Subject: Patrol robot for high-voltage yards

Hello,

We supply inspection systems to grid operators. Their yards are checked on foot, so hot joints and wrong switch positions are found late. We need a self-driving wheeled inspection robot with a pan-tilt head that carries a zoom camera and a thermal imager. We would take 200 a year.

It patrols paved paths at 1 m/s or more, through 700 mm gates, and must turn round within a 1.6 m circle. Slabs stand up to 10 mm out of level, and ramps reach 12 degrees, wet or dry. With the head level it may be 1,000 mm high, to fit our vans. Two people lift it in, so please aim for 60 kg. It runs on 36 V, draws 250 W on average and must last 5 hours. One person must be able to change the battery.

The head must turn endlessly, look from 30 degrees down to straight up, and return to a meter within 0.2 degrees. Raindrops on the zoom camera's window must not end a patrol. The robot lives outdoors in air up to 40 °C, to IP55, and reports over the yard's 5.8 GHz network.

Our charging station exists. It has two upright contact plates, 20 mm wide, 54 mm between centres and centred 80 mm above the road, and gives 10 A. The robot backs on to it, up to 10 mm off line. Away from it, no contact may be live.

People work in these yards. The robot must stop when it touches anyone, at whatever speed it drives. An emergency stop must end all motion but leave cameras and radio on. One person must be able to push a dead robot aside. Expect a 700 N foot on anything low.

You build machines in small series, so please plan no tooling that only makes sense in the thousands. Assembly is by hand.

Regards

---

## What the yard asks of the wheels

I size the drives for 69 kg, the sum of the pieces and bought units, and not for the 60 kg we are asked to aim for. On a 12 degree ramp the robot needs 69 × 9.81 × sin 12° = 141 N, or 7 N m on each 200 mm wheel. The centre of mass is estimated at 195 mm behind the drive axle and 333 mm up. The castors run 609 mm behind that axle, so the driven tyres carry 414/609 = 68% of the weight, 230 N each. I allow three times that for kerbs and joints.

## Layout

| Choice | Taken | Alternative | Why it loses |
|---|---|---|---|
| Steering | two driven front wheels, two castors | car steering | the front corner lies 774 mm ahead of the rear axle; a 1.6 m circle then leaves 202 mm of half width, and the robot needs 294 |
| | | four driven wheels | two more gear motors, 2 × 3.1 kg, on a robot that is already heavy |
| Tail | both castors on a rocking beam | one castor | it would swivel where the charging contacts must hang |
| | | castors fixed to the frame | a 10 mm step can unload a driven tyre |
| Gear motors | right-angle | straight | motors with brake and encoder are 115 mm long; two leave 31 mm each for a gearbox in a 292 mm tray |
| Cameras | side by side above the column | one on each side of it, balanced | lenses 351 mm apart instead of 172, so the two pictures of a near meter match poorly |

The beam rocks 4.6 degrees each way. With the castors trailing, the worst pair of 10 mm steps asks 10/286 + 10/490 rad = 3.2 degrees. If both castors swing inward as the robot reverses, their tyres stand 210 mm apart for a moment, and the same steps ask 3.9. The beam's flanges therefore stand 12 mm under the tray, 150 mm out from the pivot, which gives 12/150 rad = 4.6 degrees. Flanges 2 mm higher would be a little stiffer, but leave 10 mm and 3.8 degrees.

## Torque, axis by axis

| Axis | Needed | Given |
|---|---|---|
| Wheel | 7 N m | 0.64 × 25 × 0.9 = 14 N m; gearbox rated 40 |
| Wheel brakes | 141 N | 2 × 0.6 × 25 / 0.9 / 0.1 = 333 N |
| Pan | 7.9 × 9.81 × 0.112 × sin 12° = 1.8 N m, plus friction | 0.2 × 100 × 0.42 = 8 N m at 60 degrees/s |
| Tilt | 7.9 × 9.81 × 0.112 = 8.7 N m | 0.36 × 100 × 0.42 = 15 N m at 30 degrees/s |
| Wiper | 1.2 N × 54 mm = 0.06 N m | 0.5 N m |

The wheel's axle runs in two 20 × 42 × 12 bearings. At three times the load the outer one sees 690 × 58/26 = 1,540 N, well inside its static rating of about 5 kN. The brakes slow the robot at 0.49 g, and the castors would lift at 195/333 = 0.59 g.

## Aiming the head

Pan and tilt each have the same drive: a stepper, a 2:1 belt and a 50:1 worm. The lead angle of 4.8 degrees can't be trusted to lock when greased, so each motor has a brake. Backlash of 0.04 mm and worm end float of 0.025 mm at a radius of 37.6 mm make 0.1 degree of play. Encoders read the output, so the belt adds no error.

A fixed hollow spindle holds the slip ring, and the column turns round it on two 40 × 62 × 12 bearings. The cameras' lead goes on through the hollow tilt shaft.

## Keeping water out and heat down

A folded tray, two bulkheads and a mid deck make a tub for battery and drives. The formed shell covers the electronics, and a bulb seal closes the gap round the deck. No screw clamps the shell to the frame: each tightens on a sleeve, so the shell can grow in the sun.

Two fans move about 26 m³/h through filters. That carries 8.7 W/K, so some 85 W of electronics warm the inside by at most 10 K before sun. The head's control board sits in the closed column; its stepper drivers shed heat into the right cheek through soft pads.

## Touching people, and being stepped on

A bought foam safety edge, 588 mm wide, spans the front. Two stays tie its rail to the tray. A 700 N foot at the rail's end gives 700 × 68 / 970 = 49 MPa at the hole for the edge's lead, where the sheet yields at about 190. That is bending alone: on the foam the foot stands up to 45 mm ahead of the rail and twists it too. The twist has to be worked out, and may ask for a thicker rail.

The edge gives 35 mm. With 50 ms of delay the robot stops in 30 mm from 0.35 m/s, but needs 181 mm from 1.1 m/s. Ultrasonic sensors therefore slow it before contact. That slowing is not safety-rated. A safety-rated outdoor scanner and speed monitor must take it over, so that nobody ahead is touched faster than the edge can absorb, on ramps too. Tail and sides need safety edges of their own, which leave the charging station's plates a way in, and the head's drives a cut-out on touch; speeds, forces and added width and weight have to be worked out.

A safety relay cuts wheel power and the supply to the head's drives, and all four brakes close. Computer, cameras and radio stay on. A lever behind each wheel frees its brake.

## Materials and processes for 200 a year

| Pieces | Material | Process | What it asks of the shape |
|---|---|---|---|
| Tray, bulkheads, mid deck, battery rails, handles, stays, bumper rail, castor beam, sunshield | aluminium 5052-H32 | laser-cut, folded (the mid deck stays flat) | one thickness, open bends, clinch nuts |
| Mast and deck plates, camera sleds | aluminium 6061-T6 | laser-cut, tapped in jigs | flat |
| Shell, hatch, its frame, pedestal | ABS | vacuum-formed, routed | leaning walls, rounded edges |
| Louvres, vent hood, tail panel, cable box, microphone holder | PA12 | powder-printed | small; no tool |
| Pan base, cheeks, arms, cradle plate | aluminium 6061-T6 | milled | pockets a cutter reaches |
| Axle housings, pan hub, posts | aluminium 6061-T6 | turned | seats cut in one chucking |
| Spindle, tilt shaft | stainless 303 | turned, ground | stepped diameters |
| Axles | steel C45 | turned, ground, zinc-plated | stepped diameters |
| Camera housings, column hood | aluminium 6063-T6 | extruded, sawn | constant section; the housings use 400 × 286 mm = 114 m a year |
| Rims; tyres | aluminium A356; natural rubber | sand-cast, turned; moulded | 2 degrees of draft on the rim |
| Charging contacts | phosphor bronze | laser-cut, bent | spring leaves |
| Gaskets | foam, EPDM | laser-cut | flat |

Motors, gearboxes, worm sets, castors, battery, cameras, sensors and switchgear are bought.

## Charging, battery and leads

Two 42 mm wide leaves press on the station's plates. They still overlap each plate by 15 mm when the robot stands 16 mm off line. A diode keeps them dead elsewhere. The battery holds 36 × 50 = 1,800 Wh; four fifths of that last 5.8 h at 250 W. It lies flat on rails above the motors and plugs in blind at their end. Leads from the bumper, charging contacts and ultrasonic sensors pass the mid deck in glands.

## Assembly and service

Screw the mid deck to the tray, then fit drives, rails and bulkheads, and after them bumper and castors. Equipment and mast follow, then the shell, which goes over the mast. The column is built on the pan base, and the cameras go on top. The battery slides in from ahead, behind eight screws. Before it is drawn out, the isolator behind the hatch is turned off, which means ten screws more. Four screws in the pan base's flanks free the whole head.

## Check against the brief

| Target | Verdict |
|---|---|
| Self-driving | scanner, inertial unit and computer are fitted; the driving software isn't in the model yet |
| 1 m/s | met, 1.1 |
| 700 mm gates | 588 as drawn; room for the side edges still to be checked |
| 1.6 m turning circle | met as drawn, 1.4, which leaves the tail's edge 100 mm |
| 10 mm slabs | met, 3.2 of 4.6 degrees with the castors trailing and 3.9 while both swing inward; climbing one from rest asks 230 × 0.044 = 10 of each wheel's 14 N m, and friction of 0.48 |
| 12 degree ramps | met when taken straight: friction needed 0.38, about 0.55 there when wet. Missed askew in the wet, where grip is estimated to end at 10 degrees, so steep ramps are taken straight |
| 1,000 mm high, head level | met, 990 over the screw heads; the raised head sweeps to 1,062 |
| 60 kg | missed, about 69 before the scanner and edges are added; 53 with the battery out. This stays open: the buyer is to be asked whether the 60 kg may leave out the battery, or else 9 kg and more must come off |
| Two-person lift | missed with the battery in: 34.5 kg each from the sides, but 56 kg for whoever takes the front end. It must be lifted from the sides with the battery out, 53/2 = 26.5 kg each plus half of what scanner and edges add, four fifths of it on the front hand, which is to be tested; to make that quick, the eighteen screws before pack and isolator must become quarter-turn fasteners; room for their receptacles and their pull on the seals have to be worked out, and the seals be tested with them |
| 36 V, 5 h at 250 W | met by calculation, 5.8 |
| Battery change by one person | 16 kg, under the usual 25 for a close lift at hip height; but the pack is 480 mm long and comes out 136 mm above the road, so this lift has to be worked out and tried |
| Endless pan, −30 to +90 degrees | met |
| 0.2 degree return | 0.1 by calculation for each drive; the whole head is to be tested |
| Rain on the window | wiper fitted; to be tested |
| IP55, 40 °C | to be tested |
| 5.8 GHz network | radio and two antennas fitted; the buyer must name the network's standard, and reach is to be tested in the yard |
| Charging station, 10 mm off line, dead contacts | dead contacts met; docking to be tried once the tail has its edge |
| Stop on touch | met ahead, up to 0.35 m/s on the level; missed at full speed, and at the tail, sides and head, where nothing senses a touch |
| Emergency stop | met |
| Pushing a dead robot | brakes release by hand; effort to be tested |
| 700 N foot | bumper rail: 49 of about 190 MPa in bending, twist still to be worked out. A release lever's 6 mm rod, 55 mm out, would bend (700 × 55 / 21 = 1,800 MPa), but the skirt's rim hangs 80 mm outside it and only 12 mm higher, so no foot can stand on it; charging contacts, skirt and the added edges to be tested |
| 200 a year, hand assembly | met; no injection moulds, but vacuum-forming moulds, a casting pattern, two extrusion dies and a tyre mould |

The model that follows still lacks the driving software, the safety-rated scanner and speed monitor, the safety edges at tail and sides, the head's cut-out on touch and the quarter-turn fasteners. I would not release it before they are in.

design.py (build123d, millimetres) builds the pieces and their assembly, and ends with product, the parts list, where each made piece names the folder of its shop programs. Its other words: bodies: what moves as one, the first standing still; joins: how the copies of a body hold; joints: a tree, each at 0 in the pose drawn; stops: copies that meet at the end of a range; couples: gears, screws, belts and cables; rolls: how it runs on the floor; cables: drawn only; order: each copy with the way it comes from, and how far; show: about six seconds of the product at work; along: threaded on before the wire is fixed; yearly: how many are made in a year; spec: the ratings, loads, sizes and flows of such a product; drives: what moves each axis; tools: tool points with their payload. Part 1 of 5:

FILE: design.py
"""Wheeled substation inspection robot: two driven wheels, two castors and a pan-tilt head with a zoom camera and a thermal imager."""

import math
from contextlib import contextmanager
from functools import cache

from build123d import *

# x points to the robot's right, y forward, z up; the pan axis stands at x = y = 0.

SIDES = (-1, 1)
CLEAR = {2.5: 2.9, 3: 3.4, 4: 4.5, 5: 5.5, 6: 6.6, 8: 9}  # clearance holes, ISO 273 medium
CLINCH_HOLE = {3: 4.2, 4: 5.4, 5: 6.4, 6: 8.75}  # holes for self-clinching nuts
TIGHT = 0.02  # press fit of bushes and dowels
SLIP = 0.02  # H7: what a seat has over its outer ring, which keeps its clearance when the aluminium shrinks in frost
JOURNAL = 0.01  # k5: what a shaft has over its inner rings
GLAND_HOLE = 12.2  # M12 cable gland
DOWEL_D, DOWEL_SEAT = 5, 6  # ISO 2338, pressed in by half its length
KEY_W, KEY_SEAT_W, SHAFT_KEY_DEPTH, HUB_KEY_DEPTH = 6, 5.98, 3.5, 2.8  # DIN 6885; the seat in the shaft is P9
LOW = (Align.CENTER, Align.CENTER, Align.MIN)
HIGH = (Align.CENTER, Align.CENTER, Align.MAX)
PITCH = {2.5: 0.45, 3: 0.5, 4: 0.7, 5: 0.8, 6: 1, 8: 1.25, 10: 1.5, 12: 1.75}  # ISO 261 coarse
UP, DOWN = (0, 0, 1), (0, 0, -1)


# ---------------------------------------------------------------- features that many pieces share
def seat(at, way, x_dir=None):
    """A place on a face: `way` points out of the material."""
    return Plane(at, x_dir=x_dir, z_dir=way).location


def seats(points, z, way=UP):
    return [seat((x, y, z), way) for x, y in points]


def corners(x, y, cx=0, cy=0):
    return [(cx + i * x, cy + j * y) for i in SIDES for j in SIDES]


def polar(radius, degrees):
    return radius * math.cos(math.radians(degrees)), radius * math.sin(math.radians(degrees))


def raised(places, height):
    return [p * Pos(0, 0, height) for p in places]


def behind(places, depth):
    """The same places on the far face of a wall."""
    return [p * Pos(0, 0, -depth) * Rot(180, 0, 0) for p in places]


def within(frame, places):
    return [frame * p for p in places]


def holes(places, d, depth):
    with Locations(*places):
        Cylinder(d / 2, depth, align=HIGH, mode=Mode.SUBTRACT)


def tapped(places, m, depth):
    """Blind tapped holes; the core is drilled three pitches deeper."""
    holes(places, m, depth)
    holes(places, round(m - PITCH[m], 1), depth + round(3 * PITCH[m], 1))


def countersunk(places, m, depth):
    """Holes for ISO 10642 screws."""
    holes(places, CLEAR[m], depth)
    with Locations(*places):
        Cone(m / 2, 1.13 * m, 0.63 * m, align=HIGH, mode=Mode.SUBTRACT)


def seat_bore(place, d, depth, lead=0.5):
    """A bore with a lead-in chamfer."""
    holes([place], d, depth)
    with Locations(place):
        Cone(d / 2, d / 2 + lead, lead, align=HIGH, mode=Mode.SUBTRACT)


def brick(x0, x1, y0, y1, z0, z1, mode=Mode.ADD):
    with Locations(((x0 + x1) / 2, (y0 + y1) / 2, (z0 + z1) / 2)):
        Box(abs(x1 - x0), abs(y1 - y0), abs(z1 - z0), mode=mode)


def rod(d, z0, z1, at=(0, 0), mode=Mode.ADD):
    with Locations((*at, z0)):
        Cylinder(d / 2, z1 - z0, align=LOW, mode=mode)


def hub_keyway(bore, z0, z1, width=KEY_W, depth=HUB_KEY_DEPTH):
    brick(0, bore / 2 + depth, -width / 2, width / 2, z0, z1, Mode.SUBTRACT)


def contour(start, steps, lead, inside=False):
    """The (radius, z) points of a turned surface. Each step is (diameter, z where it ends); ends and shoulders get a chamfer `lead`."""
    way, points, z = -1 if inside else 1, [], start
    for k, (d, end) in enumerate(steps):
        for edge, other, along in ((z, k - 1, 1), (end, k + 1, -1)):
            near = 0 <= other < len(steps) and steps[other][0] > 0
            proud = d > 0 and (not near or way * (d - steps[other][0]) > 2 * lead)
            groove = near and 0 < other < len(steps) - 1 and steps[other][1] - steps[other - 1][1] < 2 and inside
            points += [(d / 2 - way * lead, edge), (d / 2, edge + along * lead)][::along] if proud and not groove else [(d / 2, edge)]
        z = end
    return points


def section_of(start, outside, inside=None, lead=0.5):
    """The half section of a turned piece, for revolving about z."""
    bore = contour(start, inside or [(0, outside[-1][1])], lead, inside=True)
    points = contour(start, outside, lead) + bore[::-1]
    with BuildSketch(Plane.XZ) as half:
        with BuildLine():
            Polyline(*[p for p, q in zip(points, points[1:] + points[:1]) if p != q], close=True)
        make_face()
    return half.sketch


def folded(plane, points, t, bend=1):
    """The section of folded sheet along its centre line; inside radii are `bend` thicknesses."""
    with BuildSketch(plane) as section:
        with BuildLine():
            FilletPolyline(*points, radius=(bend + 0.5) * t)
        trace(line_width=t)
    return section.sketch.clean()


def outline(plane, points, radius=0):
    with BuildSketch(plane) as shape:
        with BuildLine():
            FilletPolyline(*points, radius=radius, close=True) if radius else Polyline(*points, close=True)
        make_face()
    return shape.sketch


def window(plane, centre, width, height, radius):
    with BuildSketch(plane) as shape:
        with Locations(centre):
            SlotOverall(max(width, height), min(width, height), rotation=90 * (height > width)) if 2 * radius >= min(width, height) else RectangleRounded(width, height, radius)
    return shape.sketch


def cut(sketch, depth, both=False):
    """Cuts a sketch into the piece, against its normal."""
    extrude(sketch, amount=-depth, both=both, mode=Mode.SUBTRACT)

# ---------------------------------------------------------------- shell
# Each facet of the right half is given by three of its corners; the left half is its mirror image.
RIM_Z, DECK_Z, SHELL_T, SHELL_R = 115, 420, 3, 14
TAIL_FACE = ((0, -461, RIM_Z), (200, -447, RIM_Z), (0, -449, 285))
TAIL_TOP = ((0, -449, 285), (200, -435, 285), (0, -368, 315))
TAIL_SHELF = ((0, -368, 315), (200, -354, 315), (0, -200, 335))  # runs on under the rear slope
TAIL_BLOCK = [
    TAIL_FACE,
    TAIL_TOP,
    ((212, -447, RIM_Z), (260, -396, RIM_Z), (204, -437, 285)),  # corner
    ((261, -396, RIM_Z), (261, -200, RIM_Z), (252, -396, 285)),  # side
    TAIL_SHELF,
    ((0, -200, RIM_Z), (200, -200, RIM_Z), (0, -210, 335)),
]
REAR_SLOPE = ((0, -289, DECK_Z), (170, -258, DECK_Z), (0, -357, 352))
FLANK = ((170, -258, DECK_Z), (202, 15, DECK_Z), (265, 60, 362))
SIDE_WALL = ((263, -320, RIM_Z), (288, 70, RIM_Z), (277, 70, 345))
FRONT_SIDE = ((288, 70, RIM_Z), (271, 232, RIM_Z), (277, 70, 345))
NOSE_FACE = ((0, 335, RIM_Z), (170, 335, RIM_Z), (0, 295, 355))
MAIN_BLOCK = [
    ((0, 0, DECK_Z), (100, 0, DECK_Z), (0, 100, DECK_Z)),  # deck
    REAR_SLOPE,
    ((0, -357, 352), (250, -305, 345), (0, -368, 315)),  # steep band under the rear slope
    FLANK,
    SIDE_WALL,
    ((202, 15, DECK_Z), (146, 145, DECK_Z), (252, 205, 358)),  # wing over the drive wheel
    ((146, 145, DECK_Z), (0, 160, DECK_Z), (160, 278, 362)),  # nose slope
    FRONT_SIDE,
    ((268, 290, RIM_Z), (240, 331, RIM_Z), (259, 224, 355)),  # front corner
    ((226, 335, RIM_Z), (180, 295, 355), (222, 274, 355)),
    NOSE_FACE,
]
TAIL_RIB = [((0, -465, RIM_Z), (80, -459, RIM_Z), (0, -451, 255)), ((92, -456, RIM_Z), (110, -440, RIM_Z), (78, -445, 255)),
            ((0, -400, RIM_Z), (50, -400, RIM_Z), (0, -405, 275)), ((0, -449, 270), (50, -446, 270), (0, -400, 275))]
CASTOR_FLARE = [((125, -459, RIM_Z), (200, -453, RIM_Z), (135, -444, 222)), ((106, -454, RIM_Z), (122, -460, RIM_Z), (108, -445, 222)),
                ((192, -455, RIM_Z), (212, -445, RIM_Z), (160, -443, 215)), ((100, -425, RIM_Z), (200, -425, RIM_Z), (150, -428, 222)),
                ((100, -440, RIM_Z), (100, -400, RIM_Z), (102, -440, 222)), ((216, -440, RIM_Z), (216, -400, RIM_Z), (190, -440, 222))]
SCANNER_PAD = [((0, 0, DECK_Z), (100, 0, DECK_Z), (0, 100, DECK_Z)), ((0, 272, DECK_Z), (50, 270, DECK_Z), (0, 279, 360)),
               ((64, 200, DECK_Z), (60, 250, DECK_Z), (82, 200, 360)), ((0, 110, DECK_Z), (50, 110, DECK_Z), (0, 105, 360))]
AERIAL_X, AERIAL_Y, AERIAL_Z = 210, -370, 299  # level seats of the two antennas, scooped out of the tail's corners
SCOOP_FLAT, SCOOP_R, SCOOP_SLOPE, SCOOP_H, SCOOP_EDGE = 14, 17, 50, 28, 6


def facet(corners, inside=(0, -100, 200)):
    """The plane of a facet, its normal pointing out of the body."""
    a, b, c = map(Vector, corners)
    normal = (b - a).cross(c - a).normalized()
    return Plane(a, z_dir=normal if normal.dot(a - Vector(inside)) > 0 else -normal)


def mirrored(plane):
    o, n = plane.origin, plane.z_dir
    return Plane((-o.X, o.Y, o.Z), z_dir=(-n.X, n.Y, n.Z))


def faceted(facets, inside, radius, depth, bottom, both=True):
    """A block cut to its facets, with rounded edges, `depth` under the painted surface."""
    planes = [facet(f, inside) for f in facets]
    planes += [mirrored(p) for p in planes if both and abs(p.z_dir.X) > 1e-6]
    with BuildPart() as block:
        with Locations((0, 0, bottom)):
            Box(1200, 1200, 700, align=LOW)
        for plane in planes:
            split(bisect_by=plane.offset(-radius), keep=Keep.BOTTOM)
        offset(amount=radius - depth, kind=Kind.ARC)
    return block.part


def scoop(depth):
    """The dish round the right antenna: a flat seat that curves up into the tail's top."""
    slope = math.radians(SCOOP_SLOPE)
    corner = SCOOP_FLAT + (SCOOP_R + depth) * math.tan(slope / 2)
    lip = (corner + SCOOP_H / math.tan(slope), SCOOP_H - depth)
    with BuildPart() as dish:
        with BuildSketch(Plane.XZ):
            with BuildLine():
                FilletPolyline((0, -depth), (corner, -depth), lip, radius=SCOOP_R + depth)
                Polyline(lip, (0, lip[1]), (0, -depth))
            make_face()
        revolve(axis=Axis.Z)
    return Pos(AERIAL_X, AERIAL_Y, AERIAL_Z) * dish.part


def tail(depth, plain):
    with BuildPart() as block:
        add(faceted(TAIL_BLOCK, (0, -330, 200), SHELL_R + 2, depth, RIM_Z - 25))
        if not plain:
            add([scoop(depth), scoop(depth).mirror(Plane.YZ)], mode=Mode.SUBTRACT)
            fillet(block.edges(Select.NEW).filter_by(GeomType.CIRCLE, reverse=True).filter_by(GeomType.LINE, reverse=True), SCOOP_EDGE - depth)
    return block.part


@cache
def hull(depth, plain=False):
    """The body as one solid, `depth` under the painted surface; it runs on below the rim. Plain, it has no ribs, scoops or pad."""
    with BuildPart() as body:
        add(faceted(MAIN_BLOCK, (0, -100, 200), SHELL_R, depth, RIM_Z - 30))
        add(tail(depth, plain))
        if not plain:
            add(faceted(TAIL_RIB, (0, -430, 150), 6, depth, RIM_Z - 20))
            flare = faceted(CASTOR_FLARE, (150, -440, 130), 6, depth, RIM_Z - 15, both=False)
            add([flare, flare.mirror(Plane.YZ)])
            add(faceted(SCANNER_PAD, (0, 200, 380), 8, depth, 345))
    return body.part


@cache
def skin():
    """The formed sheet, trimmed at its rim."""
    with BuildPart() as sheet:
        add(hull(0))
        add(hull(SHELL_T), mode=Mode.SUBTRACT)
        split(bisect_by=Plane.XY.offset(RIM_Z), keep=Keep.TOP)
    return sheet.part


# ---------------------------------------------------------------- pedestal
PED_Z, PED_T, PED_R = 570, 3, 5
PANEL = ((0, -191, 458), (90, -191, 458), (0, -153, PED_Z))  # control face
PEDESTAL = [
    ((0, 0, PED_Z), (50, 0, PED_Z), (0, 50, PED_Z)),
    PANEL,
    ((90, -191, 458), (135, -130, 458), (86, -153, PED_Z)),
    ((135, -130, 458), (135, 85, 458), (123, 0, PED_Z)),
    ((135, 80, 458), (92, 138, 458), (123, 68, PED_Z)),
    ((0, 138, 458), (92, 138, 458), (0, 120, PED_Z)),
]
PEDESTAL_FOOT = [
    ((0, 0, 475), (50, 0, 475), (0, 50, 475)),
    ((0, -211, DECK_Z), (98, -211, DECK_Z), (0, -191, 458)),
    ((98, -211, DECK_Z), (143, -143, DECK_Z), (90, -191, 458)),
    ((143, -143, DECK_Z), (143, 90, DECK_Z), (135, 0, 458)),
    ((143, 85, DECK_Z), (97, 147, DECK_Z), (135, 80, 458)),
    ((0, 146, DECK_Z), (97, 146, DECK_Z), (0, 138, 458)),
]


@cache
def turret(depth):
    """The pedestal as one solid, `depth` under the painted surface."""
    with BuildPart() as body:
        add(faceted(PEDESTAL, (0, 0, 450), PED_R, depth, DECK_Z - 15))
        add(faceted(PEDESTAL_FOOT, (0, 0, 450), PED_R + 1, depth, DECK_Z - 20))
    return body.part


# ---------------------------------------------------------------- covers
def on_facet(corners_, x=None, y=None, z=None, inside=(0, -100, 200)):
    """The place on a facet that has two given coordinates; a negative x lies on the left half. Its x axis is level."""
    plane = facet(corners_, inside)
    plane = mirrored(plane) if x is not None and x < 0 else plane
    n, known = plane.z_dir, [x, y, z]
    k = known.index(None)
    known[k] = (n.dot(plane.origin) - sum(a * b for a, b in zip(known, n) if a is not None)) / tuple(n)[k]
    return seat(known, n, Vector(UP).cross(n))


def both_sides(place):
    plane = mirrored(Plane(place))
    return [seat(plane.origin, plane.z_dir, Vector(UP).cross(plane.z_dir)), place]


SEAM = 1
HATCH_X, HATCH_Z, HATCH_TOP, HATCH_R = 167, 258, 379, 2.8  # opening: half width, lower and upper edge, corners
HATCH_WAY = Vector(0, -1, 1).normalized()
HATCH_SCREWS = [p for x in (160, 38) for p in both_sides(on_facet(REAR_SLOPE, x=x, z=373.5))]
HATCH_SCREWS += both_sides(on_facet(TAIL_SHELF, x=160, y=-344)) + [p for x in (159, 38) for p in both_sides(on_facet(TAIL_FACE, x=x, z=264.5))]
HATCH_T, FRAME_T, FRAME_LAP, FRAME_Z = 3, 4, 8, 218  # hatch and the frame behind it
HATCH_SEAL_T, HATCH_GAP, INSERT_PROUD, HATCH_SPACER_D = 4.8, 3.2, 0.2, 5  # a spacer on each insert leaves the foam two thirds of its height
FRAME_FACE = HATCH_T + HATCH_GAP  # under the paint
FRAME_OPENING = [(0, -436), (150, -426), (150, -312), (0, -339)]  # its right half, from above
PANEL_X, PANEL_Z, PANEL_R, PANEL_BACK = 83, 183, 12, -440  # tail panel
SLOT_X, SLOT_Z, SLOT_W, SLOT_L, SLOT_LEAN = 51, 177, 18, 64, 16  # top of each tail slot, its size and lean
SLOTS = [seat((s * SLOT_X, PANEL_BACK, SLOT_Z), (0, 1, 0), (-1, 0, 0)) * Rot(0, 0, -s * SLOT_LEAN) for s in SIDES]
SLOT_SCREWS = [(s * 15, -26) for s in SIDES]
# The front pair stands low: the lower edge of its beam falls 5.5 degrees, and meets a kerb of 100 from 3 m to 0.65 m ahead.
SONARS = both_sides(on_facet(TAIL_FACE, x=155, z=238.5)) + both_sides(on_facet(NOSE_FACE, x=176, z=160))
SONAR_HOLE, AERIAL_HOLE = 24.5, 25  # M24 barrel; it passes over the N socket, and leaves 2.5 round the post's neck
DROP_SENSORS, DROP_THREAD = both_sides(on_facet(NOSE_FACE, x=162, z=320)), 18
SPEAKER, SPEAKER_THREAD = on_facet(NOSE_FACE, x=0, z=310), 24
AERIALS = seats([(s * AERIAL_X, AERIAL_Y) for s in SIDES], AERIAL_Z)
AXLE_Y, AXLE_Z = 215, 100  # 195 ahead of the centre of mass, which is 333 high: the castors stay down to 0.59 g
ARCH_R = 112
DECK_OPENING = ((0, -35), 212, 230, 20)  # under the pedestal
# No screw clamps the ABS: each is tightened on a sleeve, and the sheet lies under foam. The four deck screws locate the shell;
# at the scanner and the side screws it floats 2 each way, of which 45 K take 0.8
SLEEVE_D, SLEEVE_L, LOCATING_HOLE, FLOATING_HOLE, SHELL_WASHER_T = 10, 5, 11, 14, 3
SIDE_GAP, SIDE_PAD_D, PAD_T = 6, 22, 8  # each bracket stands off the wall, behind a foam pad that takes up the forming's width
FOAM_GRIP = 0.4  # what a hole in foam or rubber has less than what it holds on to
DECK_SCREWS = corners(123, 55, 0, -5)
SCANNER_Y, SCANNER_Z, SCANNER_FOOT = 213, DECK_Z - SHELL_T + SLEEVE_L, (96, 96, 8)
SCANNER_SCREWS = corners(36, 36, 0, SCANNER_Y)
SCANNER_LEAD = (0, SCANNER_Y)
DRAINS, DRAIN_L, DRAIN_W = [Pos(s * 143, -247) * Rot(0, 0, s * 10) for s in SIDES], 36, 3  # two rain grooves at the deck's rear edge
SIDE_SCREW_Z = 243
SIDE_SCREWS = [p for wall, y in ((SIDE_WALL, -219), (FRONT_SIDE, 200)) for p in both_sides(on_facet(wall, y=y, z=SIDE_SCREW_Z))]
VENT = on_facet(SIDE_WALL, y=-146, z=262)  # air outlet under the hood on the right flank
VENT_L, VENT_H, VENT_REAR, VENT_FRONT = 208, 76, 23, 12
VENT_ROW = 22
VENT_HOLES = [VENT * Pos(x, VENT_ROW) for x in (-60, -30, 0, 30, 60)]
VENT_SCREWS, VENT_SEAT, RIVET_NUT_HOLE, RIVET_NUT_HEAD = [(s * 90, VENT_ROW) for s in SIDES], 5, 6, 1  # the hood comes off from outside, for its filter
NAME_PLATE = both_sides(on_facet(FLANK, y=-117, z=375))[0] * Rot(0, 0, -5)
# Most of the air leaves through two louvres in the nose, so it crosses the computer's fins
OUTLETS, OUTLET = both_sides(on_facet(NOSE_FACE, x=89, z=309)), (76, 50, 6)
LOUVRE, LOUVRE_DEEP, LOUVRE_SLATS, LOUVRE_SCREWS, OUTLET_MAT = (112, 62, 5), 15, 5, [(s * 49, 0) for s in SIDES], (84, 57, 5)
NOTCH_X, NOTCH_Z, NOTCH_R = 132, 254, 6  # the battery slides out through the nose
NOSE_PANEL, NOSE_PANEL_SIZE, NOSE_PANEL_T, NOSE_PANEL_SCREWS = on_facet(NOSE_FACE, x=0, z=190), (304, 150, 8), 2, corners(142, 52)
# Four grips behind hand holes in the side walls: y, reach from the tray's wall, and the lower edge of the bracket. They span 500 by 490, and lie 100 under the centre of mass
HANDLES = {"Front handle": (92, 104, 197), "Rear handle": (-303, 84, 217)}
HAND_HOLE, HAND_HOLE_Z = (100, 56, 18), 222


def hatch_outline():
    return window(Plane.XZ.offset(285), (0, (HATCH_Z + HATCH_TOP) / 2), 2 * HATCH_X, HATCH_TOP - HATCH_Z, HATCH_R)


def frame_opening():
    return outline(Plane.XY.offset(DECK_Z), FRAME_OPENING + [(-x, y) for x, y in FRAME_OPENING[2:0:-1]], 12)


def panel_outline(grow, y=0):
    return window(Plane.XZ.offset(-y), (0, PANEL_Z - 60), 2 * (PANEL_X + grow), 120 + 2 * grow, PANEL_R + grow)


def panel_zone(grow, y0=-480, y1=-420):
    with BuildPart() as zone:
        extrude(panel_outline(grow, y1), amount=y1 - y0)
    return zone.part


def nose_notch():
    return window(Plane.XZ.offset(-AXLE_Y), (0, RIM_Z), 2 * NOTCH_X, 2 * (NOTCH_Z - RIM_Z), NOTCH_R)


def nose_outlets():
    return [window(Plane.XZ.offset(-AXLE_Y), (p.position.X, p.position.Z), *OUTLET) for p in OUTLETS]


def hand_holes():
    return [window(Plane.YZ, (y, HAND_HOLE_Z), *HAND_HOLE) for y, _, _ in HANDLES.values()]


def make_shell():
    with BuildPart() as shell:
        add(skin())
        extrude(hatch_outline(), amount=200, mode=Mode.SUBTRACT)
        add(panel_zone(0), mode=Mode.SUBTRACT)
        cut(window(Plane.XY.offset(DECK_Z + 1), *DECK_OPENING), 10)
        with Locations((0, AXLE_Y, AXLE_Z)):
            Cylinder(ARCH_R, 700, rotation=(0, 90, 0), mode=Mode.SUBTRACT)
        for opening in [nose_notch(), *nose_outlets()]:
            cut(opening, 150)
        for opening in hand_holes():
            cut(opening, 350, both=True)
        with BuildSketch(Plane.XY.offset(DECK_Z)):
            with Locations(*DRAINS):
                SlotOverall(DRAIN_L, DRAIN_W)
        extrude(amount=-1, mode=Mode.SUBTRACT)
        for places, d in shell_holes():
            holes(raised(places, 1), d, SHELL_T + 2)
    return shell.part


def rivet_nuts():
    return within(VENT, seats(VENT_SCREWS, 0)) + within(NOSE_PANEL, seats(NOSE_PANEL_SCREWS, 0)) + [p for outlet in OUTLETS for p in within(outlet, seats(LOUVRE_SCREWS, 0))]


def shell_holes():
    return [(SONARS, SONAR_HOLE), (AERIALS, AERIAL_HOLE), (VENT_HOLES, 20), (rivet_nuts(), RIVET_NUT_HOLE), (seats(DECK_SCREWS, DECK_Z), LOCATING_HOLE),
            (seats(SCANNER_SCREWS + [SCANNER_LEAD], DECK_Z) + SIDE_SCREWS, FLOATING_HOLE), (DROP_SENSORS, DROP_THREAD + 0.5), ([SPEAKER], SPEAKER_THREAD + 0.5)]


def make_shell_washer():
    return ring(SLEEVE_D - FOAM_GRIP, WASHER[5][1], 0, SHELL_WASHER_T)


def make_side_pad():
    return ring(SLEEVE_D - FOAM_GRIP, SIDE_PAD_D, 0, PAD_T)


def make_scanner_gasket():
    with BuildPart() as gasket:
        extrude(window(Plane.XY, SCANNER_LEAD, *SCANNER_FOOT), amount=SHELL_WASHER_T)
        holes(seats(SCANNER_SCREWS, SHELL_WASHER_T), SLEEVE_D - FOAM_GRIP, SHELL_WASHER_T)
        holes(seats([SCANNER_LEAD], SHELL_WASHER_T), 70, SHELL_WASHER_T)
    return gasket.part


def make_nose_panel():
    """It lies on the heads of four rivet nuts and covers the battery's notch, which is below the deck seal"""
    with BuildPart() as panel:
        extrude(window(Plane.XY, (0, 0), *NOSE_PANEL_SIZE), amount=NOSE_PANEL_T)
        holes(seats(NOSE_PANEL_SCREWS, NOSE_PANEL_T), CLEAR[4], NOSE_PANEL_T)
    return panel.part


def make_louvre():
    """Its slats fall outward at 45 degrees; a recess behind them holds the filter mat over the outlet"""
    (width, height, _), mat = OUTLET, OUTLET_MAT[2]
    pitch, fall, slat = height / LOUVRE_SLATS, LOUVRE_DEEP - mat, 2
    with BuildPart() as louvre:
        extrude(window(Plane.XY, (0, 0), *LOUVRE), amount=LOUVRE_DEEP)
        extrude(window(Plane.XY, (0, 0), *OUTLET_MAT[:2], 2), amount=mat, mode=Mode.SUBTRACT)
        with BuildSketch(Plane.YZ):
            with GridLocations(pitch, 0, LOUVRE_SLATS, 1):
                Polygon((slat, mat), (slat - fall, LOUVRE_DEEP), (pitch - fall, LOUVRE_DEEP), (pitch, mat), align=None)
        extrude(amount=width / 2 + 2, both=True, mode=Mode.SUBTRACT)
        holes(seats(LOUVRE_SCREWS, LOUVRE_DEEP), CLEAR[4], LOUVRE_DEEP)
        holes(seats(LOUVRE_SCREWS, LOUVRE_DEEP), 9, LOUVRE_DEEP - VENT_SEAT)
        holes(seats(LOUVRE_SCREWS, 0, DOWN), 9.6, RIVET_NUT_HEAD)
    return louvre.part


def hatch_layer(outer, inner, half_width, low, high):
    """The tail between two depths under the paint, cut square to width and height."""
    with BuildPart() as layer:
        brick(-half_width, half_width, -470, -270, low, high)
        add(hull(outer, plain=True), mode=Mode.INTERSECT)
        add(hull(inner, plain=True), mode=Mode.SUBTRACT)
    return layer.part


def make_hatch():
    with BuildPart() as hatch:
        add(hatch_layer(0, HATCH_T, HATCH_X - SEAM, HATCH_Z + SEAM, HATCH_TOP - SEAM))
        holes(raised(HATCH_SCREWS, 1), CLEAR[3], HATCH_T + 2)
    return hatch.part


def make_hatch_seal():
    with BuildPart() as seal:
        add(hatch_layer(FRAME_FACE - HATCH_SEAL_T, FRAME_FACE, HATCH_X - 1, HATCH_Z + 1, HATCH_TOP - 1))
        brick(14 - HATCH_X, HATCH_X - 14, -470, -270, HATCH_Z + 14, HATCH_TOP - 14, Mode.SUBTRACT)
        holes(HATCH_SCREWS, HATCH_SPACER_D - 0.4, FRAME_FACE + 1)
    return seal.part


def make_frame_tape():  # it bonds the frame to the shell
    with BuildPart() as tape:
        add(hatch_layer(SHELL_T, FRAME_FACE, HATCH_X + FRAME_LAP, FRAME_Z, HATCH_TOP + FRAME_LAP))
        extrude(hatch_outline(), amount=200, mode=Mode.SUBTRACT)
        holes(SONARS[:2], SONAR_HOLE, FRAME_FACE + 1)
    return tape.part


def make_hatch_frame():  # bonded inside the opening; it also backs up the rear sensors
    with BuildPart() as frame:
        add(hatch_layer(FRAME_FACE, FRAME_FACE + FRAME_T, HATCH_X + FRAME_LAP, FRAME_Z, HATCH_TOP + FRAME_LAP))
        cut(frame_opening(), DECK_Z - HATCH_Z)
        for places, d in frame_holes():
            holes(raised(places, 1), d, FRAME_T + 2)
    return frame.part


def frame_holes():
    return [(raised(HATCH_SCREWS, -FRAME_FACE), 4), (raised(SONARS[:2], -FRAME_FACE), SONAR_HOLE)]


def make_tail_panel():
    with BuildPart() as lap:  # bonded behind the skirt
        add(panel_zone(8, y1=PANEL_BACK))
        add(hull(SHELL_T), mode=Mode.INTERSECT)
        add(hull(SHELL_T + 1.5, plain=True), mode=Mode.SUBTRACT)
    with BuildPart() as panel:
        add(panel_zone(-SEAM, y1=PANEL_BACK))
        add(hull(0), mode=Mode.INTERSECT)
        add(lap.part)
        split(bisect_by=Plane.XY.offset(RIM_Z), keep=Keep.TOP)
        cut(window(Plane.XZ.offset(-PANEL_BACK), (0, 128), 66, 90, 6), -12)  # cored out between the slots
        for slot in SLOTS:
            cut(outline(Plane(slot), [(-SLOT_W / 2, 0), (-SLOT_W / 2, -90), (SLOT_W / 2, -90), (SLOT_W / 2, 0)]), 40)
            holes([slot * Pos(*p) for p in SLOT_SCREWS], 4, 7)
    return panel.part


def make_slot_insert():
    """Fills a tail slot; it is the rubbing strip for the charger's guide."""
    with BuildPart() as insert:
        extrude(window(Plane.XY, (0, -29), 42, 54, 3), amount=3)
        with BuildSketch(Plane.YZ):
            Polygon((-0.3, 0), (-SLOT_L, 0), (-SLOT_L, -17.5), (-0.3, -12), align=None)
        extrude(amount=SLOT_W / 2 - 0.3, both=True)
        holes(seats(SLOT_SCREWS, 3), CLEAR[3], 3)
    return insert.part


def make_vent_hood():
    """Keeps rain out of the air outlet; it is open below."""
    def wedge(wall):
        x, y = VENT_L / 2 - wall, VENT_H / 2 - wall
        with BuildPart() as body:
            extrude(outline(Plane.XZ, [(-x, -10), (x, -10), (x - 6, VENT_FRONT - wall), (3 - x, VENT_REAR - wall)]), amount=y, both=True)
            fillet([e for e in body.edges() if e.center().Z > -9], 6 - wall)
        return body.part

    with BuildPart() as hood:
        add(wedge(0))
        add(wedge(2.5), mode=Mode.SUBTRACT)
        brick(-75, 75, -VENT_H, -20, -1, 8, Mode.SUBTRACT)
        for at, top in zip(VENT_SCREWS, (VENT_REAR - 2, VENT_FRONT - 1)):
            rod(14, -1, top, at)
            rod(CLEAR[4], 0, VENT_SEAT, at, Mode.SUBTRACT)
            rod(9, VENT_SEAT, VENT_REAR, at, Mode.SUBTRACT)
            rod(9.6, -1, RIVET_NUT_HEAD, at, Mode.SUBTRACT)
        split(bisect_by=Plane.XY, keep=Keep.TOP)
    return hood.part


def make_name_plate():
    with BuildPart() as plate:
        extrude(window(Plane.XY, (0, 0), 104, 62, 2), amount=1)
    return plate.part


COLLAR = dict(start=0, outside=[(37, 11)], inside=[(24.3, 11)], lead=1)


def make_sensor_collar():
    with BuildPart() as collar:
        revolve(section_of(**COLLAR), Axis.Z)
    return collar.part


STOP_BUTTON, RESET_BUTTON, SELECTOR = (on_facet(PANEL, x=x, z=z, inside=(0, 0, 450)) for x, z in ((0, 541), (-50, 488), (50, 488)))
PILOT_LAMP = seat((0, -100, PED_Z), UP)
PED_OPENING, PED_SCREWS = 108, corners(40, 56)  # under the pan base
CLEAT_X, CLEAT_W, CLEAT_L, CLEAT_H = 83, 12, 62, 23  # the two cleats that hold the pan base: outer face and size
PED_LIFT, PED_SEAL_T = 2.5, 4  # the rim stands on a foam seal, and squeezes it by three eighths
COAMING_W, COAMING_H = 6, 8  # round the deck's opening


def pedestal_holes():
    return [([STOP_BUTTON, SELECTOR], 22.3), ([RESET_BUTTON], 22.2), ([PILOT_LAMP], 16.2)]  # IEC 60947-5-1 panel holes


def pedestal_opening(plane):
    """For the pan base's boss and the cleats."""
    with BuildSketch(plane) as opening:
        Circle(PED_OPENING / 2)
        RectangleRounded(2 * CLEAT_X + 2, CLEAT_L + 8, 4)
    return opening.sketch


def make_pedestal():
    with BuildPart() as pedestal:
        add(turret(0))
        add(turret(PED_T), mode=Mode.SUBTRACT)
        split(bisect_by=Plane.XY.offset(DECK_Z + PED_LIFT), keep=Keep.TOP)
        cut(pedestal_opening(Plane.XY.offset(PED_Z)), 5)
        countersunk(seats(PED_SCREWS, PED_Z), 3, 5)
        for places, d in pedestal_holes():
            holes(raised(places, 1), d, PED_T + 2)
    return pedestal.part


def make_pedestal_seal():
    outer, inner = [(98, -211), (143, -143), (143, 85), (98, 146)], [(93, -202), (134, -140), (134, 82), (93, 137)]
    with BuildPart() as seal:
        for half, mode in ((outer, Mode.ADD), (inner, Mode.SUBTRACT)):
            extrude(outline(Plane.XY, half + [(-x, y) for x, y in half[::-1]], 6), amount=PED_SEAL_T, mode=mode)
    return seal.part


def make_deck_coaming():
    """Water that gets under the pedestal's rim stays on the deck."""
    centre, width, length, radius = DECK_OPENING
    with BuildPart() as coaming:
        extrude(window(Plane.XY, centre, width + 2 * COAMING_W, length + 2 * COAMING_W, radius + COAMING_W), amount=COAMING_H)
        cut(window(Plane.XY.offset(COAMING_H), *DECK_OPENING), COAMING_H)
    return coaming.part


# ---------------------------------------------------------------- chassis, all of it
# Tray, bulkheads and battery plate make a closed tub. The mid deck lies on it and seals against the shell; all above it is dry.
TRAY_T, TRAY_X, TRAY_LIP = 4, 150, 108  # sheet, outer half width, inner edge of the top flanges
TRAY_Z, TRAY_TOP, TRAY_REAR, TRAY_FRONT, TRAY_TAIL, TAIL_UNDER = 56, 261, -248, 290, -390, 215
RAIL_X = 124  # the row of holes in each top flange
POST_Y, MOUNT_Y, MID_SCREW_Y, BRIDGE_BOLT_Y = (-90, 70), (-205, 130), (-10, 258), (-372, -332)
TRAY_SCALLOPS, SCALLOP_DEEP = [(-150, 70), (-46, 40), (26, 40), (194, 92)], 20  # they lighten the top flanges between their holes: middle and length
KEY_HOLE = 12  # in the floor under each post and mount, for a straight key; drain plugs shut them
DRIVE_BOLTS = corners(24.75, 24.75)  # M6 on a circle of 70
BULKHEAD_BOLT_Z, BULKHEAD_LEG, BULKHEAD_T, BULKHEAD_NUT_Y, BULKHEAD_SEAL_T = (84, 215), 30, 2, 16, 4
BULKHEADS = [Pos(0, TRAY_REAR + BULKHEAD_SEAL_T), Pos(0, TRAY_FRONT - BULKHEAD_SEAL_T) * Rot(0, 0, 180)]
BULKHEAD_BOLTS = [((wall * Pos(0, BULKHEAD_NUT_Y)).position.Y, z) for wall in BULKHEADS for z in BULKHEAD_BOLT_Z]
DRIVER_AT, DRIVER_BOLTS = (-70, 100), corners(61, 25)  # y and z inside each side wall
# The flat pack lies on two rails above the motors, like a drawer. To change it the isolator is turned off and the nose panel and the battery plate's four screws
# are undone from ahead; one person draws it out by its handle. It has no leads: it plugs into a socket at the rails' end.
BATTERY, BATTERY_Z, BATTERY_PLAY = (216, 480, 100), 136, 1
BAY_PLATE, BAY_T, BAY_SEAL_T, BAY_GAP = (254, 122, 8), 3, 3, 2
BAY_FACE = seat((0, TRAY_FRONT - BULKHEAD_SEAL_T + BAY_GAP, BATTERY_Z + BATTERY[2] / 2), (0, 1, 0), (-1, 0, 0))  # the pack's front: y up, z forward
BAY = ((0, 0), BATTERY[0] + 2 * BATTERY_PLAY, BATTERY[2] + 2 * BATTERY_PLAY, 5)  # its opening in the front bulkhead
BAY_SCREWS = corners(119, 36)
PULL_SPAN, PULL_DROP, PULL_SEAT = 117, 36, 7  # the pack's handle: between its screws, under the plate's middle, and under the screws' heads
BATTERY_BOLTS, PULL_BOLTS = ([(s * PULL_SPAN / 2, y) for s in SIDES] for y in (PULL_DROP, -PULL_DROP))
RUNNER_Y, RUNNER_L, RUNNER_T, RUNNER_LEDGE, RUNNER_STEP, RUNNER_TOP = 29, 446, 2, 92, 156, 178  # battery rails: middle, length, sheet, inner edge, top of the step and of the wall flange
RUNNERS = [Pos(0, RUNNER_Y) * Rot(0, 0, turn) for turn in (180, 0)]
RUNNER_BOLTS = [seat((TRAY_X, k * 67, RUNNER_TOP - 10), (1, 0, 0)) for k in (-3, -1, 1, 3)]
KEEPER_GAP, KEEPER_X, KEEPER_LIP, KEEPER_TAB = 3, 139, 20, 34  # behind the pack; half width; length of the lip over the pack and of the tabs on the rails
KEEPER_FACE = BAY_FACE * Pos(0, 0, -BATTERY[1] - KEEPER_GAP)
KEEPER_SCREWS = [(126, RUNNER_L / 2 - y) for y in (9, 23)]  # in a rail; it has them at both ends, and so fits either side
KEEPER_SEATS = seats([(s * x, RUNNER_Y - y) for s in SIDES for x, y in KEEPER_SCREWS], RUNNER_STEP + RUNNER_T)
SOCKET_AT, SOCKET_NOSE, SOCKET_MATE, SOCKET_SCREWS = (-36, 0), (50, 20, 4), 14, [(s * 35, 0) for s in SIDES]  # the drawer connector
BATTERY_SOCKET = KEEPER_FACE * Pos(*SOCKET_AT, -RUNNER_T)
BUMPER_BOLTS = corners(100, 14, 0, 258)
GRIP_D, GRIP_L, GRIP_Z, GRIP_THREAD, HANDLE_T, HANDLE_TOP, HANDLE_EDGE = 20, 110, 235, (6, 20), 3, 253, 8
GRIP = dict(start=0, outside=[(GRIP_D, GRIP_L)], lead=1)
RELEASE_Y, RELEASE_D, RELEASE_HOLE = 64, 6, 11  # the rod that frees each wheel's brake, and the hole for its grommet


def on_walls(points, x=TRAY_X):
    return [seat((s * x, y, z), (s, 0, 0), (0, 1, 0)) for s in SIDES for y, z in points]


def on_rails(ys, z=TRAY_TOP, way=UP):
    return seats([(s * RAIL_X, y) for s in SIDES for y in ys], z, way)


DRIVER_SEATS = on_walls([(DRIVER_AT[0] + y, DRIVER_AT[1] + z) for y, z in DRIVER_BOLTS])


def handle_places(name):
    return [Pos(0, HANDLES[name][0]) * Rot(0, 0, turn) for turn in (180, 0)]


def handle_bolts(name):
    """On the right wall, about the handle's middle."""
    return [seat((TRAY_X, s * (GRIP_L / 2 - 12), z), (1, 0, 0)) for s in SIDES for z in (HANDLES[name][2] + HANDLE_EDGE, HANDLE_TOP - 12)]


def grip_screws(name):
    return [seat((TRAY_X + HANDLES[name][1], s * (GRIP_L / 2 + HANDLE_T), GRIP_Z), (0, s, 0)) for s in SIDES]


HANDLE_SEATS = [p for name in HANDLES for place in handle_places(name) for p in within(place, handle_bolts(name))]
RUNNER_SEATS = [p for runner in RUNNERS for p in within(runner, RUNNER_BOLTS)]


def make_tray():
    x, low, top = TRAY_X - TRAY_T / 2, TRAY_Z + TRAY_T / 2, TRAY_TOP - TRAY_T / 2
    with BuildPart() as tray:
        extrude(folded(Plane.XZ.offset(-TRAY_FRONT), [(-TRAY_LIP, top), (-x, top), (-x, low), (x, low), (x, top), (TRAY_LIP, top)], TRAY_T), amount=TRAY_FRONT - TRAY_TAIL, dir=(0, -1, 0))
        cut(outline(Plane.YZ, [(-430, 20), (TRAY_REAR, 20), (TRAY_REAR, 140), (-285, TAIL_UNDER), (-430, TAIL_UNDER)], 10), 200, both=True)  # room for the castors
        holes(on_walls([(AXLE_Y, AXLE_Z)]), 56.3, TRAY_T)
        holes(on_walls([(AXLE_Y + y, AXLE_Z + z) for y, z in DRIVE_BOLTS] + BULKHEAD_BOLTS), CLEAR[6], TRAY_T)
        holes(DRIVER_SEATS, CLEAR[4], TRAY_T)
        holes(HANDLE_SEATS + RUNNER_SEATS, CLEAR[5], TRAY_T)
        holes(on_walls([(RELEASE_Y, AXLE_Z)]), RELEASE_HOLE, TRAY_T)
        holes(on_rails(POST_Y + MOUNT_Y, TRAY_Z + TRAY_T), KEY_HOLE, TRAY_T)
        holes(on_rails(POST_Y), CLEAR[8], TRAY_T)
        holes(on_rails(MOUNT_Y + BRIDGE_BOLT_Y), CLEAR[6], TRAY_T)
        holes(on_rails(MID_SCREW_Y), CLINCH_HOLE[5], TRAY_T)
        holes(seats(BUMPER_BOLTS, TRAY_Z + TRAY_T), CLINCH_HOLE[6], TRAY_T)
        for s in SIDES:
            for y, length in TRAY_SCALLOPS:
                cut(window(Plane.XY.offset(TRAY_TOP), (s * TRAY_LIP, y), 2 * SCALLOP_DEEP, length, 10), TRAY_T)
    return tray.part


def handle(name):
    """Drawn on the tray's right wall: a fork whose tapered legs hold a grip."""
    _, reach, low = HANDLES[name]
    y, foot, root, eye = (GRIP_L + HANDLE_T) / 2, TRAY_X + HANDLE_T / 2, TRAY_X + 4 * HANDLE_T, GRIP_D / 2 + 1
    x = TRAY_X + reach
    with BuildPart() as fork:
        extrude(folded(Plane.XY.offset(low), [(x + eye, -y), (foot, -y), (foot, y), (x + eye, y)], HANDLE_T), amount=HANDLE_TOP - low, dir=UP)
        with BuildSketch(Plane.XZ):
            with BuildLine():
                Polyline((x, GRIP_Z + eye), (root, HANDLE_TOP), (TRAY_X, HANDLE_TOP), (TRAY_X, low), (root, low), (x, GRIP_Z - eye))
                ThreePointArc((x, GRIP_Z - eye), (x + GRIP_D / 2, GRIP_Z), (x, GRIP_Z + eye))
            make_face()
        extrude(amount=GRIP_L, both=True, mode=Mode.INTERSECT)
        cut(window(Plane.YZ.offset(TRAY_X + HANDLE_T), (0, (low + HANDLE_TOP) / 2), GRIP_L - 46, HANDLE_TOP - low - 2 * HANDLE_EDGE, 6), HANDLE_T)
        holes(raised(handle_bolts(name), HANDLE_T), CLINCH_HOLE[5], HANDLE_T)
        holes(grip_screws(name), CLEAR[6], HANDLE_T)
    return fork.part


def make_front_handle():
    return handle("Front handle")


def make_rear_handle():
    return handle("Rear handle")


def make_grip():
    return post(GRIP, GRIP_THREAD)


def make_battery_rail():
    """Drawn on the right wall: its ledge carries the pack, and the step above it guides the pack's side."""
    half = RUNNER_T / 2
    wall, guide, shelf, ledge = TRAY_X - TRAY_T - half, BATTERY[0] / 2 + BATTERY_PLAY + half, RUNNER_STEP - half, BATTERY_Z - half
    with BuildPart() as rail:
        extrude(folded(Plane.XZ, [(wall, RUNNER_TOP), (wall, shelf), (guide, shelf), (guide, ledge), (RUNNER_LEDGE, ledge)], RUNNER_T), amount=RUNNER_L / 2, both=True)
        holes(raised(RUNNER_BOLTS, -TRAY_T), CLINCH_HOLE[5], RUNNER_T)
        holes(seats([(x, s * y) for s in SIDES for x, y in KEEPER_SCREWS], RUNNER_STEP), CLINCH_HOLE[4], RUNNER_T)
        for a, b in zip(RUNNER_BOLTS, RUNNER_BOLTS[1:]):  # the drives' warm air rises through these
            cut(window(Plane.XY.offset(RUNNER_STEP), ((wall + guide) / 2, (a.position.Y + b.position.Y) / 2), 20, 84, 6), RUNNER_T)
    return rail.part


def make_battery_keeper():
    """It ties the rails' rear ends, carries the socket, and holds the pack's tail down with its lip."""
    half, face = RUNNER_T / 2, KEEPER_FACE.position.Y
    tab, lip, inner = RUNNER_STEP + half, BATTERY_Z + BATTERY[2] + BATTERY_PLAY / 2 + half, BATTERY[0] / 2 + 6
    with BuildPart() as keeper:
        extrude(folded(Plane.YZ, [(face + KEEPER_LIP, lip), (face - half, lip), (face - half, tab + 8)], RUNNER_T), amount=70, both=True)
        for s in SIDES:
            extrude(folded(Plane.YZ.offset(s * inner), [(face + KEEPER_TAB, tab), (face - half, tab), (face - half, tab + 8)], RUNNER_T), amount=KEEPER_X - inner, dir=(s, 0, 0))
        side = [(KEEPER_X, tab + 8), (KEEPER_X, tab + 24), (70, lip - 8)]
        extrude(outline(Plane.XZ.offset(-face), side + [(-x, z) for x, z in side[::-1]]), amount=RUNNER_T, dir=(0, -1, 0))
        cut(window(Plane(KEEPER_FACE), SOCKET_AT, SOCKET_NOSE[0] + 3, SOCKET_NOSE[1] + 3, SOCKET_NOSE[2]), RUNNER_T)
        holes(within(BATTERY_SOCKET, seats(SOCKET_SCREWS, RUNNER_T)), CLINCH_HOLE[4], RUNNER_T)
        holes(KEEPER_SEATS, CLEAR[4], RUNNER_T)
    return keeper.part


def make_battery_plate():
    """The drawer's front: it is screwed to the pack, and shuts the opening in the front bulkhead."""
    with BuildPart() as plate:
        extrude(window(Plane.XY, (0, 0), *BAY_PLATE), amount=BAY_T)
        holes(seats(BATTERY_BOLTS + PULL_BOLTS, BAY_T), CLEAR[6], BAY_T)
        holes(seats(BAY_SCREWS, BAY_T), CLEAR[5], BAY_T)
    return plate.part


def make_battery_seal():
    """Each hole grips a spacer, which carries the screw's clamp and leaves the foam two thirds of its height."""
    with BuildPart() as seal:
        extrude(window(Plane.XY, (0, 0), *BAY_PLATE), amount=BAY_SEAL_T)
        cut(window(Plane.XY.offset(BAY_SEAL_T), *BAY), BAY_SEAL_T)
        holes(seats(BAY_SCREWS, BAY_SEAL_T), SLEEVE_D - FOAM_GRIP, BAY_SEAL_T)
    return seal.part


BULKHEAD_X, BULKHEAD_LOW, BULKHEAD_TOP = TRAY_X - TRAY_T, 70, 246
BULKHEAD_NUTS = [seat((s * (BULKHEAD_X - BULKHEAD_T), BULKHEAD_NUT_Y, z), (-s, 0, 0)) for s in SIDES for z in BULKHEAD_BOLT_Z]


def tub_section(half_width, grow):
    """The tray's inside seen from its end, with a tongue between the top flanges."""
    low, high, lip = TRAY_Z + TRAY_T - grow, TRAY_TOP - TRAY_T + grow, TRAY_LIP + grow
    with BuildSketch(Plane.XZ) as inside:
        with Locations((0, (low + high) / 2)):
            RectangleRounded(2 * half_width, high - low, TRAY_T + grow)
        with Locations((0, high)):
            Rectangle(2 * lip, 2 * TRAY_T)
    return inside.sketch

def make_bulkhead():
    x, y = BULKHEAD_X - BULKHEAD_T / 2, BULKHEAD_T / 2
    with BuildPart() as wall:
        extrude(folded(Plane.XY.offset(BULKHEAD_LOW), [(-x, BULKHEAD_LEG), (-x, y), (x, y), (x, BULKHEAD_LEG)], BULKHEAD_T), amount=BULKHEAD_TOP - BULKHEAD_LOW, dir=UP)
        extrude(tub_section(BULKHEAD_X - 7, -1), amount=BULKHEAD_T, dir=(0, 1, 0))
        holes(BULKHEAD_NUTS, CLINCH_HOLE[6], BULKHEAD_T)
    return wall.part


def make_front_bulkhead():
    face = BULKHEADS[1].inverse() * BAY_FACE * Pos(0, 0, -BAY_GAP)
    with BuildPart() as wall:
        add(make_bulkhead())
        cut(window(Plane(face), *BAY), BULKHEAD_T)
        holes(within(face, seats(BAY_SCREWS, 0)), CLINCH_HOLE[5], BULKHEAD_T)
    return wall.part


def make_bulkhead_seal():
    """Stuck on the bulkhead's outer face; its edge is pressed against tray and mid deck all round."""
    squeeze = 1.2
    with BuildPart() as seal:
        extrude(tub_section(BULKHEAD_X + squeeze, squeeze), amount=BULKHEAD_SEAL_T, dir=(0, -1, 0))
        cut(window(Plane.XZ, (0, (BULKHEAD_LOW + BULKHEAD_TOP) / 2), BAY_PLATE[0] + 2, BULKHEAD_TOP - BULKHEAD_LOW + 4, 8), BULKHEAD_SEAL_T, both=True)
    return seal.part


# The edge is wider than the shell, meets any step that the wheels can't climb, and clears the foot of a 15 degree ramp.
# It gives 35. With 50 ms of delay the robot stops in 30 from 0.35 m/s on the level, and in 27 from 0.15 m/s down that ramp;
# the power board's controller holds it to those speeds from the moment that a sonar has an echo within 1.2 m. From 1.1 m/s it needs 181.
BUMPER_X, BUMPER_Y, BUMPER_Z, BUMPER_T = 272, 335, 80, 3
EDGE_X, EDGE_DEEP, EDGE_LOW, EDGE_TOP, EDGE_WRAP = 294, 45, 40, 100, 30
BUMPER_STUDS = [seat((x, BUMPER_Y, BUMPER_Z), (0, 1, 0), (1, 0, 0)) for x in (-245, -85, 85, 245)]
BUMPER_LEAD_X = 204
STAY_SCREWS, STAY_EDGE = [seat((s * x, BUMPER_Y, 68), (0, 1, 0), (1, 0, 0)) for s in SIDES for x in (166, 186)], 10  # through stay and rail into the edge's back


def make_bumper_rail():
    """It lies under the tray's floor and rises ahead of the tyres."""
    y, z = BUMPER_Y - BUMPER_T / 2, TRAY_Z - BUMPER_T / 2
    with BuildPart() as rail:
        extrude(folded(Plane.YZ, [(233, z), (y, z), (y, EDGE_TOP - 4)], BUMPER_T), amount=BUMPER_X, both=True)
        for s in SIDES:
            cut(outline(Plane.XY.offset(z), [(s * 114, 220), (s * 114, 270), (s * 210, 313), (s * 290, 313), (s * 290, 220)], 8), BUMPER_T, both=True)
        cut(window(Plane.XY.offset(TRAY_Z), (0, 233), 170, 104, 12), BUMPER_T)
        holes(seats(BUMPER_BOLTS, TRAY_Z), CLEAR[6], BUMPER_T)
        holes(BUMPER_STUDS + STAY_SCREWS, CLEAR[5], BUMPER_T)
        holes([seat((BUMPER_LEAD_X, BUMPER_Y, BUMPER_Z), (0, 1, 0))], 12, BUMPER_T)
    return rail.part


def stay(side):
    """It hangs the rail's upright from the tray's wall, on the front bulkhead's bolts: a foot of 700 N anywhere on the edge bends the rail with 50 MPa."""
    (y, _), (_, top) = BULKHEAD_BOLTS[2:]
    x, front, low, high = side * (TRAY_X + BUMPER_T / 2), BUMPER_Y - 1.5 * BUMPER_T, TRAY_Z + BUMPER_T, EDGE_TOP - 4
    tip, rear, knee = side * (STAY_SCREWS[-1].position.X + STAY_EDGE), y - STAY_EDGE, front - 3 * BUMPER_T
    with BuildPart() as gusset:
        extrude(folded(Plane.XY.offset(low), [(x, rear), (x, front), (tip, front)], BUMPER_T), amount=high - low, dir=UP)
        extrude(outline(Plane.YZ.offset(x), [(rear, high), (knee, high), (y + STAY_EDGE, top + STAY_EDGE), (rear, top + STAY_EDGE)]), amount=BUMPER_T / 2, both=True)
        fillet(gusset.edges().filter_by(Axis.X).group_by(Axis.Z)[-1], 6)
        holes(on_walls(BULKHEAD_BOLTS[2:], TRAY_X + BUMPER_T), CLEAR[6], BUMPER_T)
        holes(STAY_SCREWS, CLEAR[5], 2 * BUMPER_T)
    return gusset.part


def make_left_stay():
    return stay(-1)


def make_right_stay():
    return stay(1)


CASTOR_X, CASTOR_Y, CASTOR_H, CASTOR_D, CASTOR_TRAIL, CASTOR_TURN = 143, -356, 155, 125, 38, 12
CASTOR_BOLTS = corners(40, 30)
BEAM_X, BEAM_W, BEAM_T, BEAM_TOP, PIVOT_Z = 195, 102, 4, 203, 184
CHARGE_LEAD_X, CHARGE_LEAD_Z, SMALL_LEAD_HOLE = 40, 226, 14
BUSH_D, BUSH_L, BUSH_FLANGE, PIN_D, PIN_BORE = 22, 8, 3, 18, 10.2
BRIDGE_X, BRIDGE_T, BRIDGE_GAP = 140, 4, BEAM_W + 2 * BUSH_FLANGE + 0.6
BEAM_BUSHES = [seat((0, CASTOR_Y + s * BEAM_W / 2, PIVOT_Z), (0, s, 0)) for s in SIDES]
BRIDGE_FACES = [seat((0, CASTOR_Y + s * (BRIDGE_GAP / 2 + BRIDGE_T), PIVOT_Z), (0, s, 0)) for s in SIDES]
BRIDGE_LEADS = [seat((s * CHARGE_LEAD_X, face.position.Y, CHARGE_LEAD_Z), (0, k, 0)) for s in SIDES for k, face in zip(SIDES, BRIDGE_FACES)]
# The robot backs on to the charger's two flat plates with two wide spring leaves, under the skirt: it may stand 16 aside with plates 20 wide.
DOCK = seat((0, BRIDGE_FACES[0].position.Y, 0), (0, -1, 0), (1, 0, 0))  # on the bridge's rear wall: y up, z rearward
CARRIER_X, CARRIER_LOW, CARRIER_TOP, CARRIER_T, CARRIER_SCREWS = 48, 72, 214, 6, corners(25, 12, 0, 193)
LEAF_X, LEAF_W, LEAF_T, LEAF_KNEE, LEAF_FOOT, LEAF_L, LEAF_ANGLE, LEAF_BEND = 27, 42, 0.8, 132, 26, 56, 7, 5  # 22 N when it lies flat on the carrier, after 6.8
LEAF_SCREWS = [(s * 11, 7) for s in SIDES]
LEAVES = [DOCK * Pos(s * LEAF_X, LEAF_KNEE, CARRIER_T) for s in SIDES]
ROCK = math.degrees(math.acos((BEAM_TOP - PIVOT_Z) / math.hypot(TRAY_X, TAIL_UNDER - PIVOT_Z)) - math.atan2(TRAY_X, TAIL_UNDER - PIVOT_Z))  # until the beam meets the tray


def make_castor_beam():
    y, z = BEAM_W / 2 - BEAM_T / 2, CASTOR_H + BEAM_T / 2
    with BuildPart() as beam:
        extrude(folded(Plane.YZ, [(CASTOR_Y - y, BEAM_TOP), (CASTOR_Y - y, z), (CASTOR_Y + y, z), (CASTOR_Y + y, BEAM_TOP)], BEAM_T), amount=BEAM_X, both=True)
        holes(seats([(s * CASTOR_X + x, CASTOR_Y + y) for s in SIDES for x, y in CASTOR_BOLTS], CASTOR_H + BEAM_T), CLEAR[8], BEAM_T)
        holes(BEAM_BUSHES, BUSH_D - 2 * TIGHT, BEAM_T)
        cut(window(Plane.XY.offset(CASTOR_H + BEAM_T), (0, CASTOR_Y), 160, 44, 22), BEAM_T)  # it drains and lightens the beam
    return beam.part


def make_tail_bridge():
    y, top, low = BRIDGE_GAP / 2 + BRIDGE_T / 2, TRAY_TOP - TRAY_T, PIVOT_Z - 18
    with BuildPart() as bridge:
        extrude(folded(Plane.YZ, [(CASTOR_Y - y, low), (CASTOR_Y - y, top - BRIDGE_T / 2), (CASTOR_Y + y, top - BRIDGE_T / 2), (CASTOR_Y + y, low)], BRIDGE_T), amount=BRIDGE_X, both=True)
        for s in SIDES:
            cut(outline(Plane.XZ, [(s * 24, low), (s * BRIDGE_X, low), (s * BRIDGE_X, top - 30)]), 500, both=True)
        holes(on_rails(BRIDGE_BOLT_Y, top), CLINCH_HOLE[6], BRIDGE_T)
        cut(window(Plane.XY.offset(top), (0, CASTOR_Y), 190, 68, 20), BRIDGE_T)
        holes(BRIDGE_LEADS, SMALL_LEAD_HOLE, BRIDGE_T)
        holes(BRIDGE_FACES, PIN_BORE, BRIDGE_T)
        holes(within(DOCK, seats(CARRIER_SCREWS, 0)), CLINCH_HOLE[5], BRIDGE_T)
    return bridge.part


def make_contact_carrier():
    """It insulates the leaves, and takes the push of the drives to the frame."""
    with BuildPart() as carrier:
        extrude(window(Plane.XY, (0, (CARRIER_LOW + CARRIER_TOP) / 2), 2 * CARRIER_X, CARRIER_TOP - CARRIER_LOW, 3), amount=CARRIER_T)
        holes(seats([(0, PIVOT_Z)], CARRIER_T), 30, CARRIER_T)
        holes(seats(CARRIER_SCREWS, CARRIER_T), CLEAR[5], CARRIER_T)
        holes(seats([(s * LEAF_X + x, LEAF_KNEE + y) for s in SIDES for x, y in LEAF_SCREWS], CARRIER_T), CLEAR[4], CARRIER_T)
    return carrier.part


def make_charging_contact():
    """Drawn free, as it stands away from the charger. Its lower edge wipes the charger's plate; the lead is soldered to its top."""
    run, rise = polar(LEAF_L, LEAF_ANGLE)
    with BuildPart() as leaf:
        extrude(folded(Plane.YZ, [(LEAF_FOOT, LEAF_T / 2), (0, LEAF_T / 2), (-run, rise + LEAF_T / 2)], LEAF_T, LEAF_BEND), amount=LEAF_W / 2, both=True)
        holes(seats(LEAF_SCREWS, LEAF_T), CLEAR[4], LEAF_T)
    return leaf.part


PIN_PLAY = 0.1  # off the pin, because the bushes close as they are pressed in and as they warm
PIVOT_PIN = dict(start=0, outside=[(PIN_D - PIN_PLAY, BRIDGE_GAP)], lead=0.3)


def make_pivot_pin():
    """It is hollow. An M10 bolt clamps the bridge's walls on its ends, 153 mm2 each, 98 MPa at 30 N m; the beam keeps 0.6 of end float."""
    with BuildPart() as pin:
        revolve(section_of(**PIVOT_PIN), Axis.Z)
        holes(seats([(0, 0)], BRIDGE_GAP), PIN_BORE, BRIDGE_GAP)
    return pin.part


MID_T = 2
MID_TOP = TRAY_TOP + MID_T
MID_HALF = [(0, -431), (176, -418), (186, -424), (201, -422), (240, -381), (242, -323), (267, 69), (249, 244), (224, 282), (195, 297)]  # about 10 inside the shell
MID_OPENING = ((0, 18), 2 * TRAY_LIP, 508, 10)
FAN_S, FAN_BORE = 80, 76  # two 80 mm fans, holes 71.5 apart, draw through filters from under the skirt: about 26 m3/h pass the mats
FANS, FAN_SCREWS = seats([(-197, -150), (-197, -62)], MID_TOP), corners(35.75, 35.75)
SONAR_GLANDS = [(s * x, y) for x, y in ((168, -372), (176, 266)) for s in SIDES]
CHARGE_GLANDS, BUMPER_GLAND = [(s * CHARGE_LEAD_X, -272) for s in SIDES], (200, 250)
MID_GLANDS = seats(SONAR_GLANDS + CHARGE_GLANDS + [BUMPER_GLAND], MID_TOP)
AERIAL_FEET = [Pos(p.position.X, p.position.Y, MID_TOP) for p in AERIALS]
AERIAL_SCREWS = [polar(12.3, a) for a in (30, 150, 270)]
AERIAL_SEATS = [p for foot in AERIAL_FEET for p in within(foot, seats(AERIAL_SCREWS, 0))]
BRACKET_T, BRACKET_W, BRACKET_DROP, BRACKET_REACH = 3, 44, 12, 52
BRACKETS = [seat(p.position, UP, (Plane(p).z_dir.X, Plane(p).z_dir.Y, 0)) for p in SIDE_SCREWS]  # upright at each side screw, x outward
BRACKET_SCREWS = seats([(-38, s * 12) for s in SIDES], TRAY_TOP - SIDE_SCREW_Z)
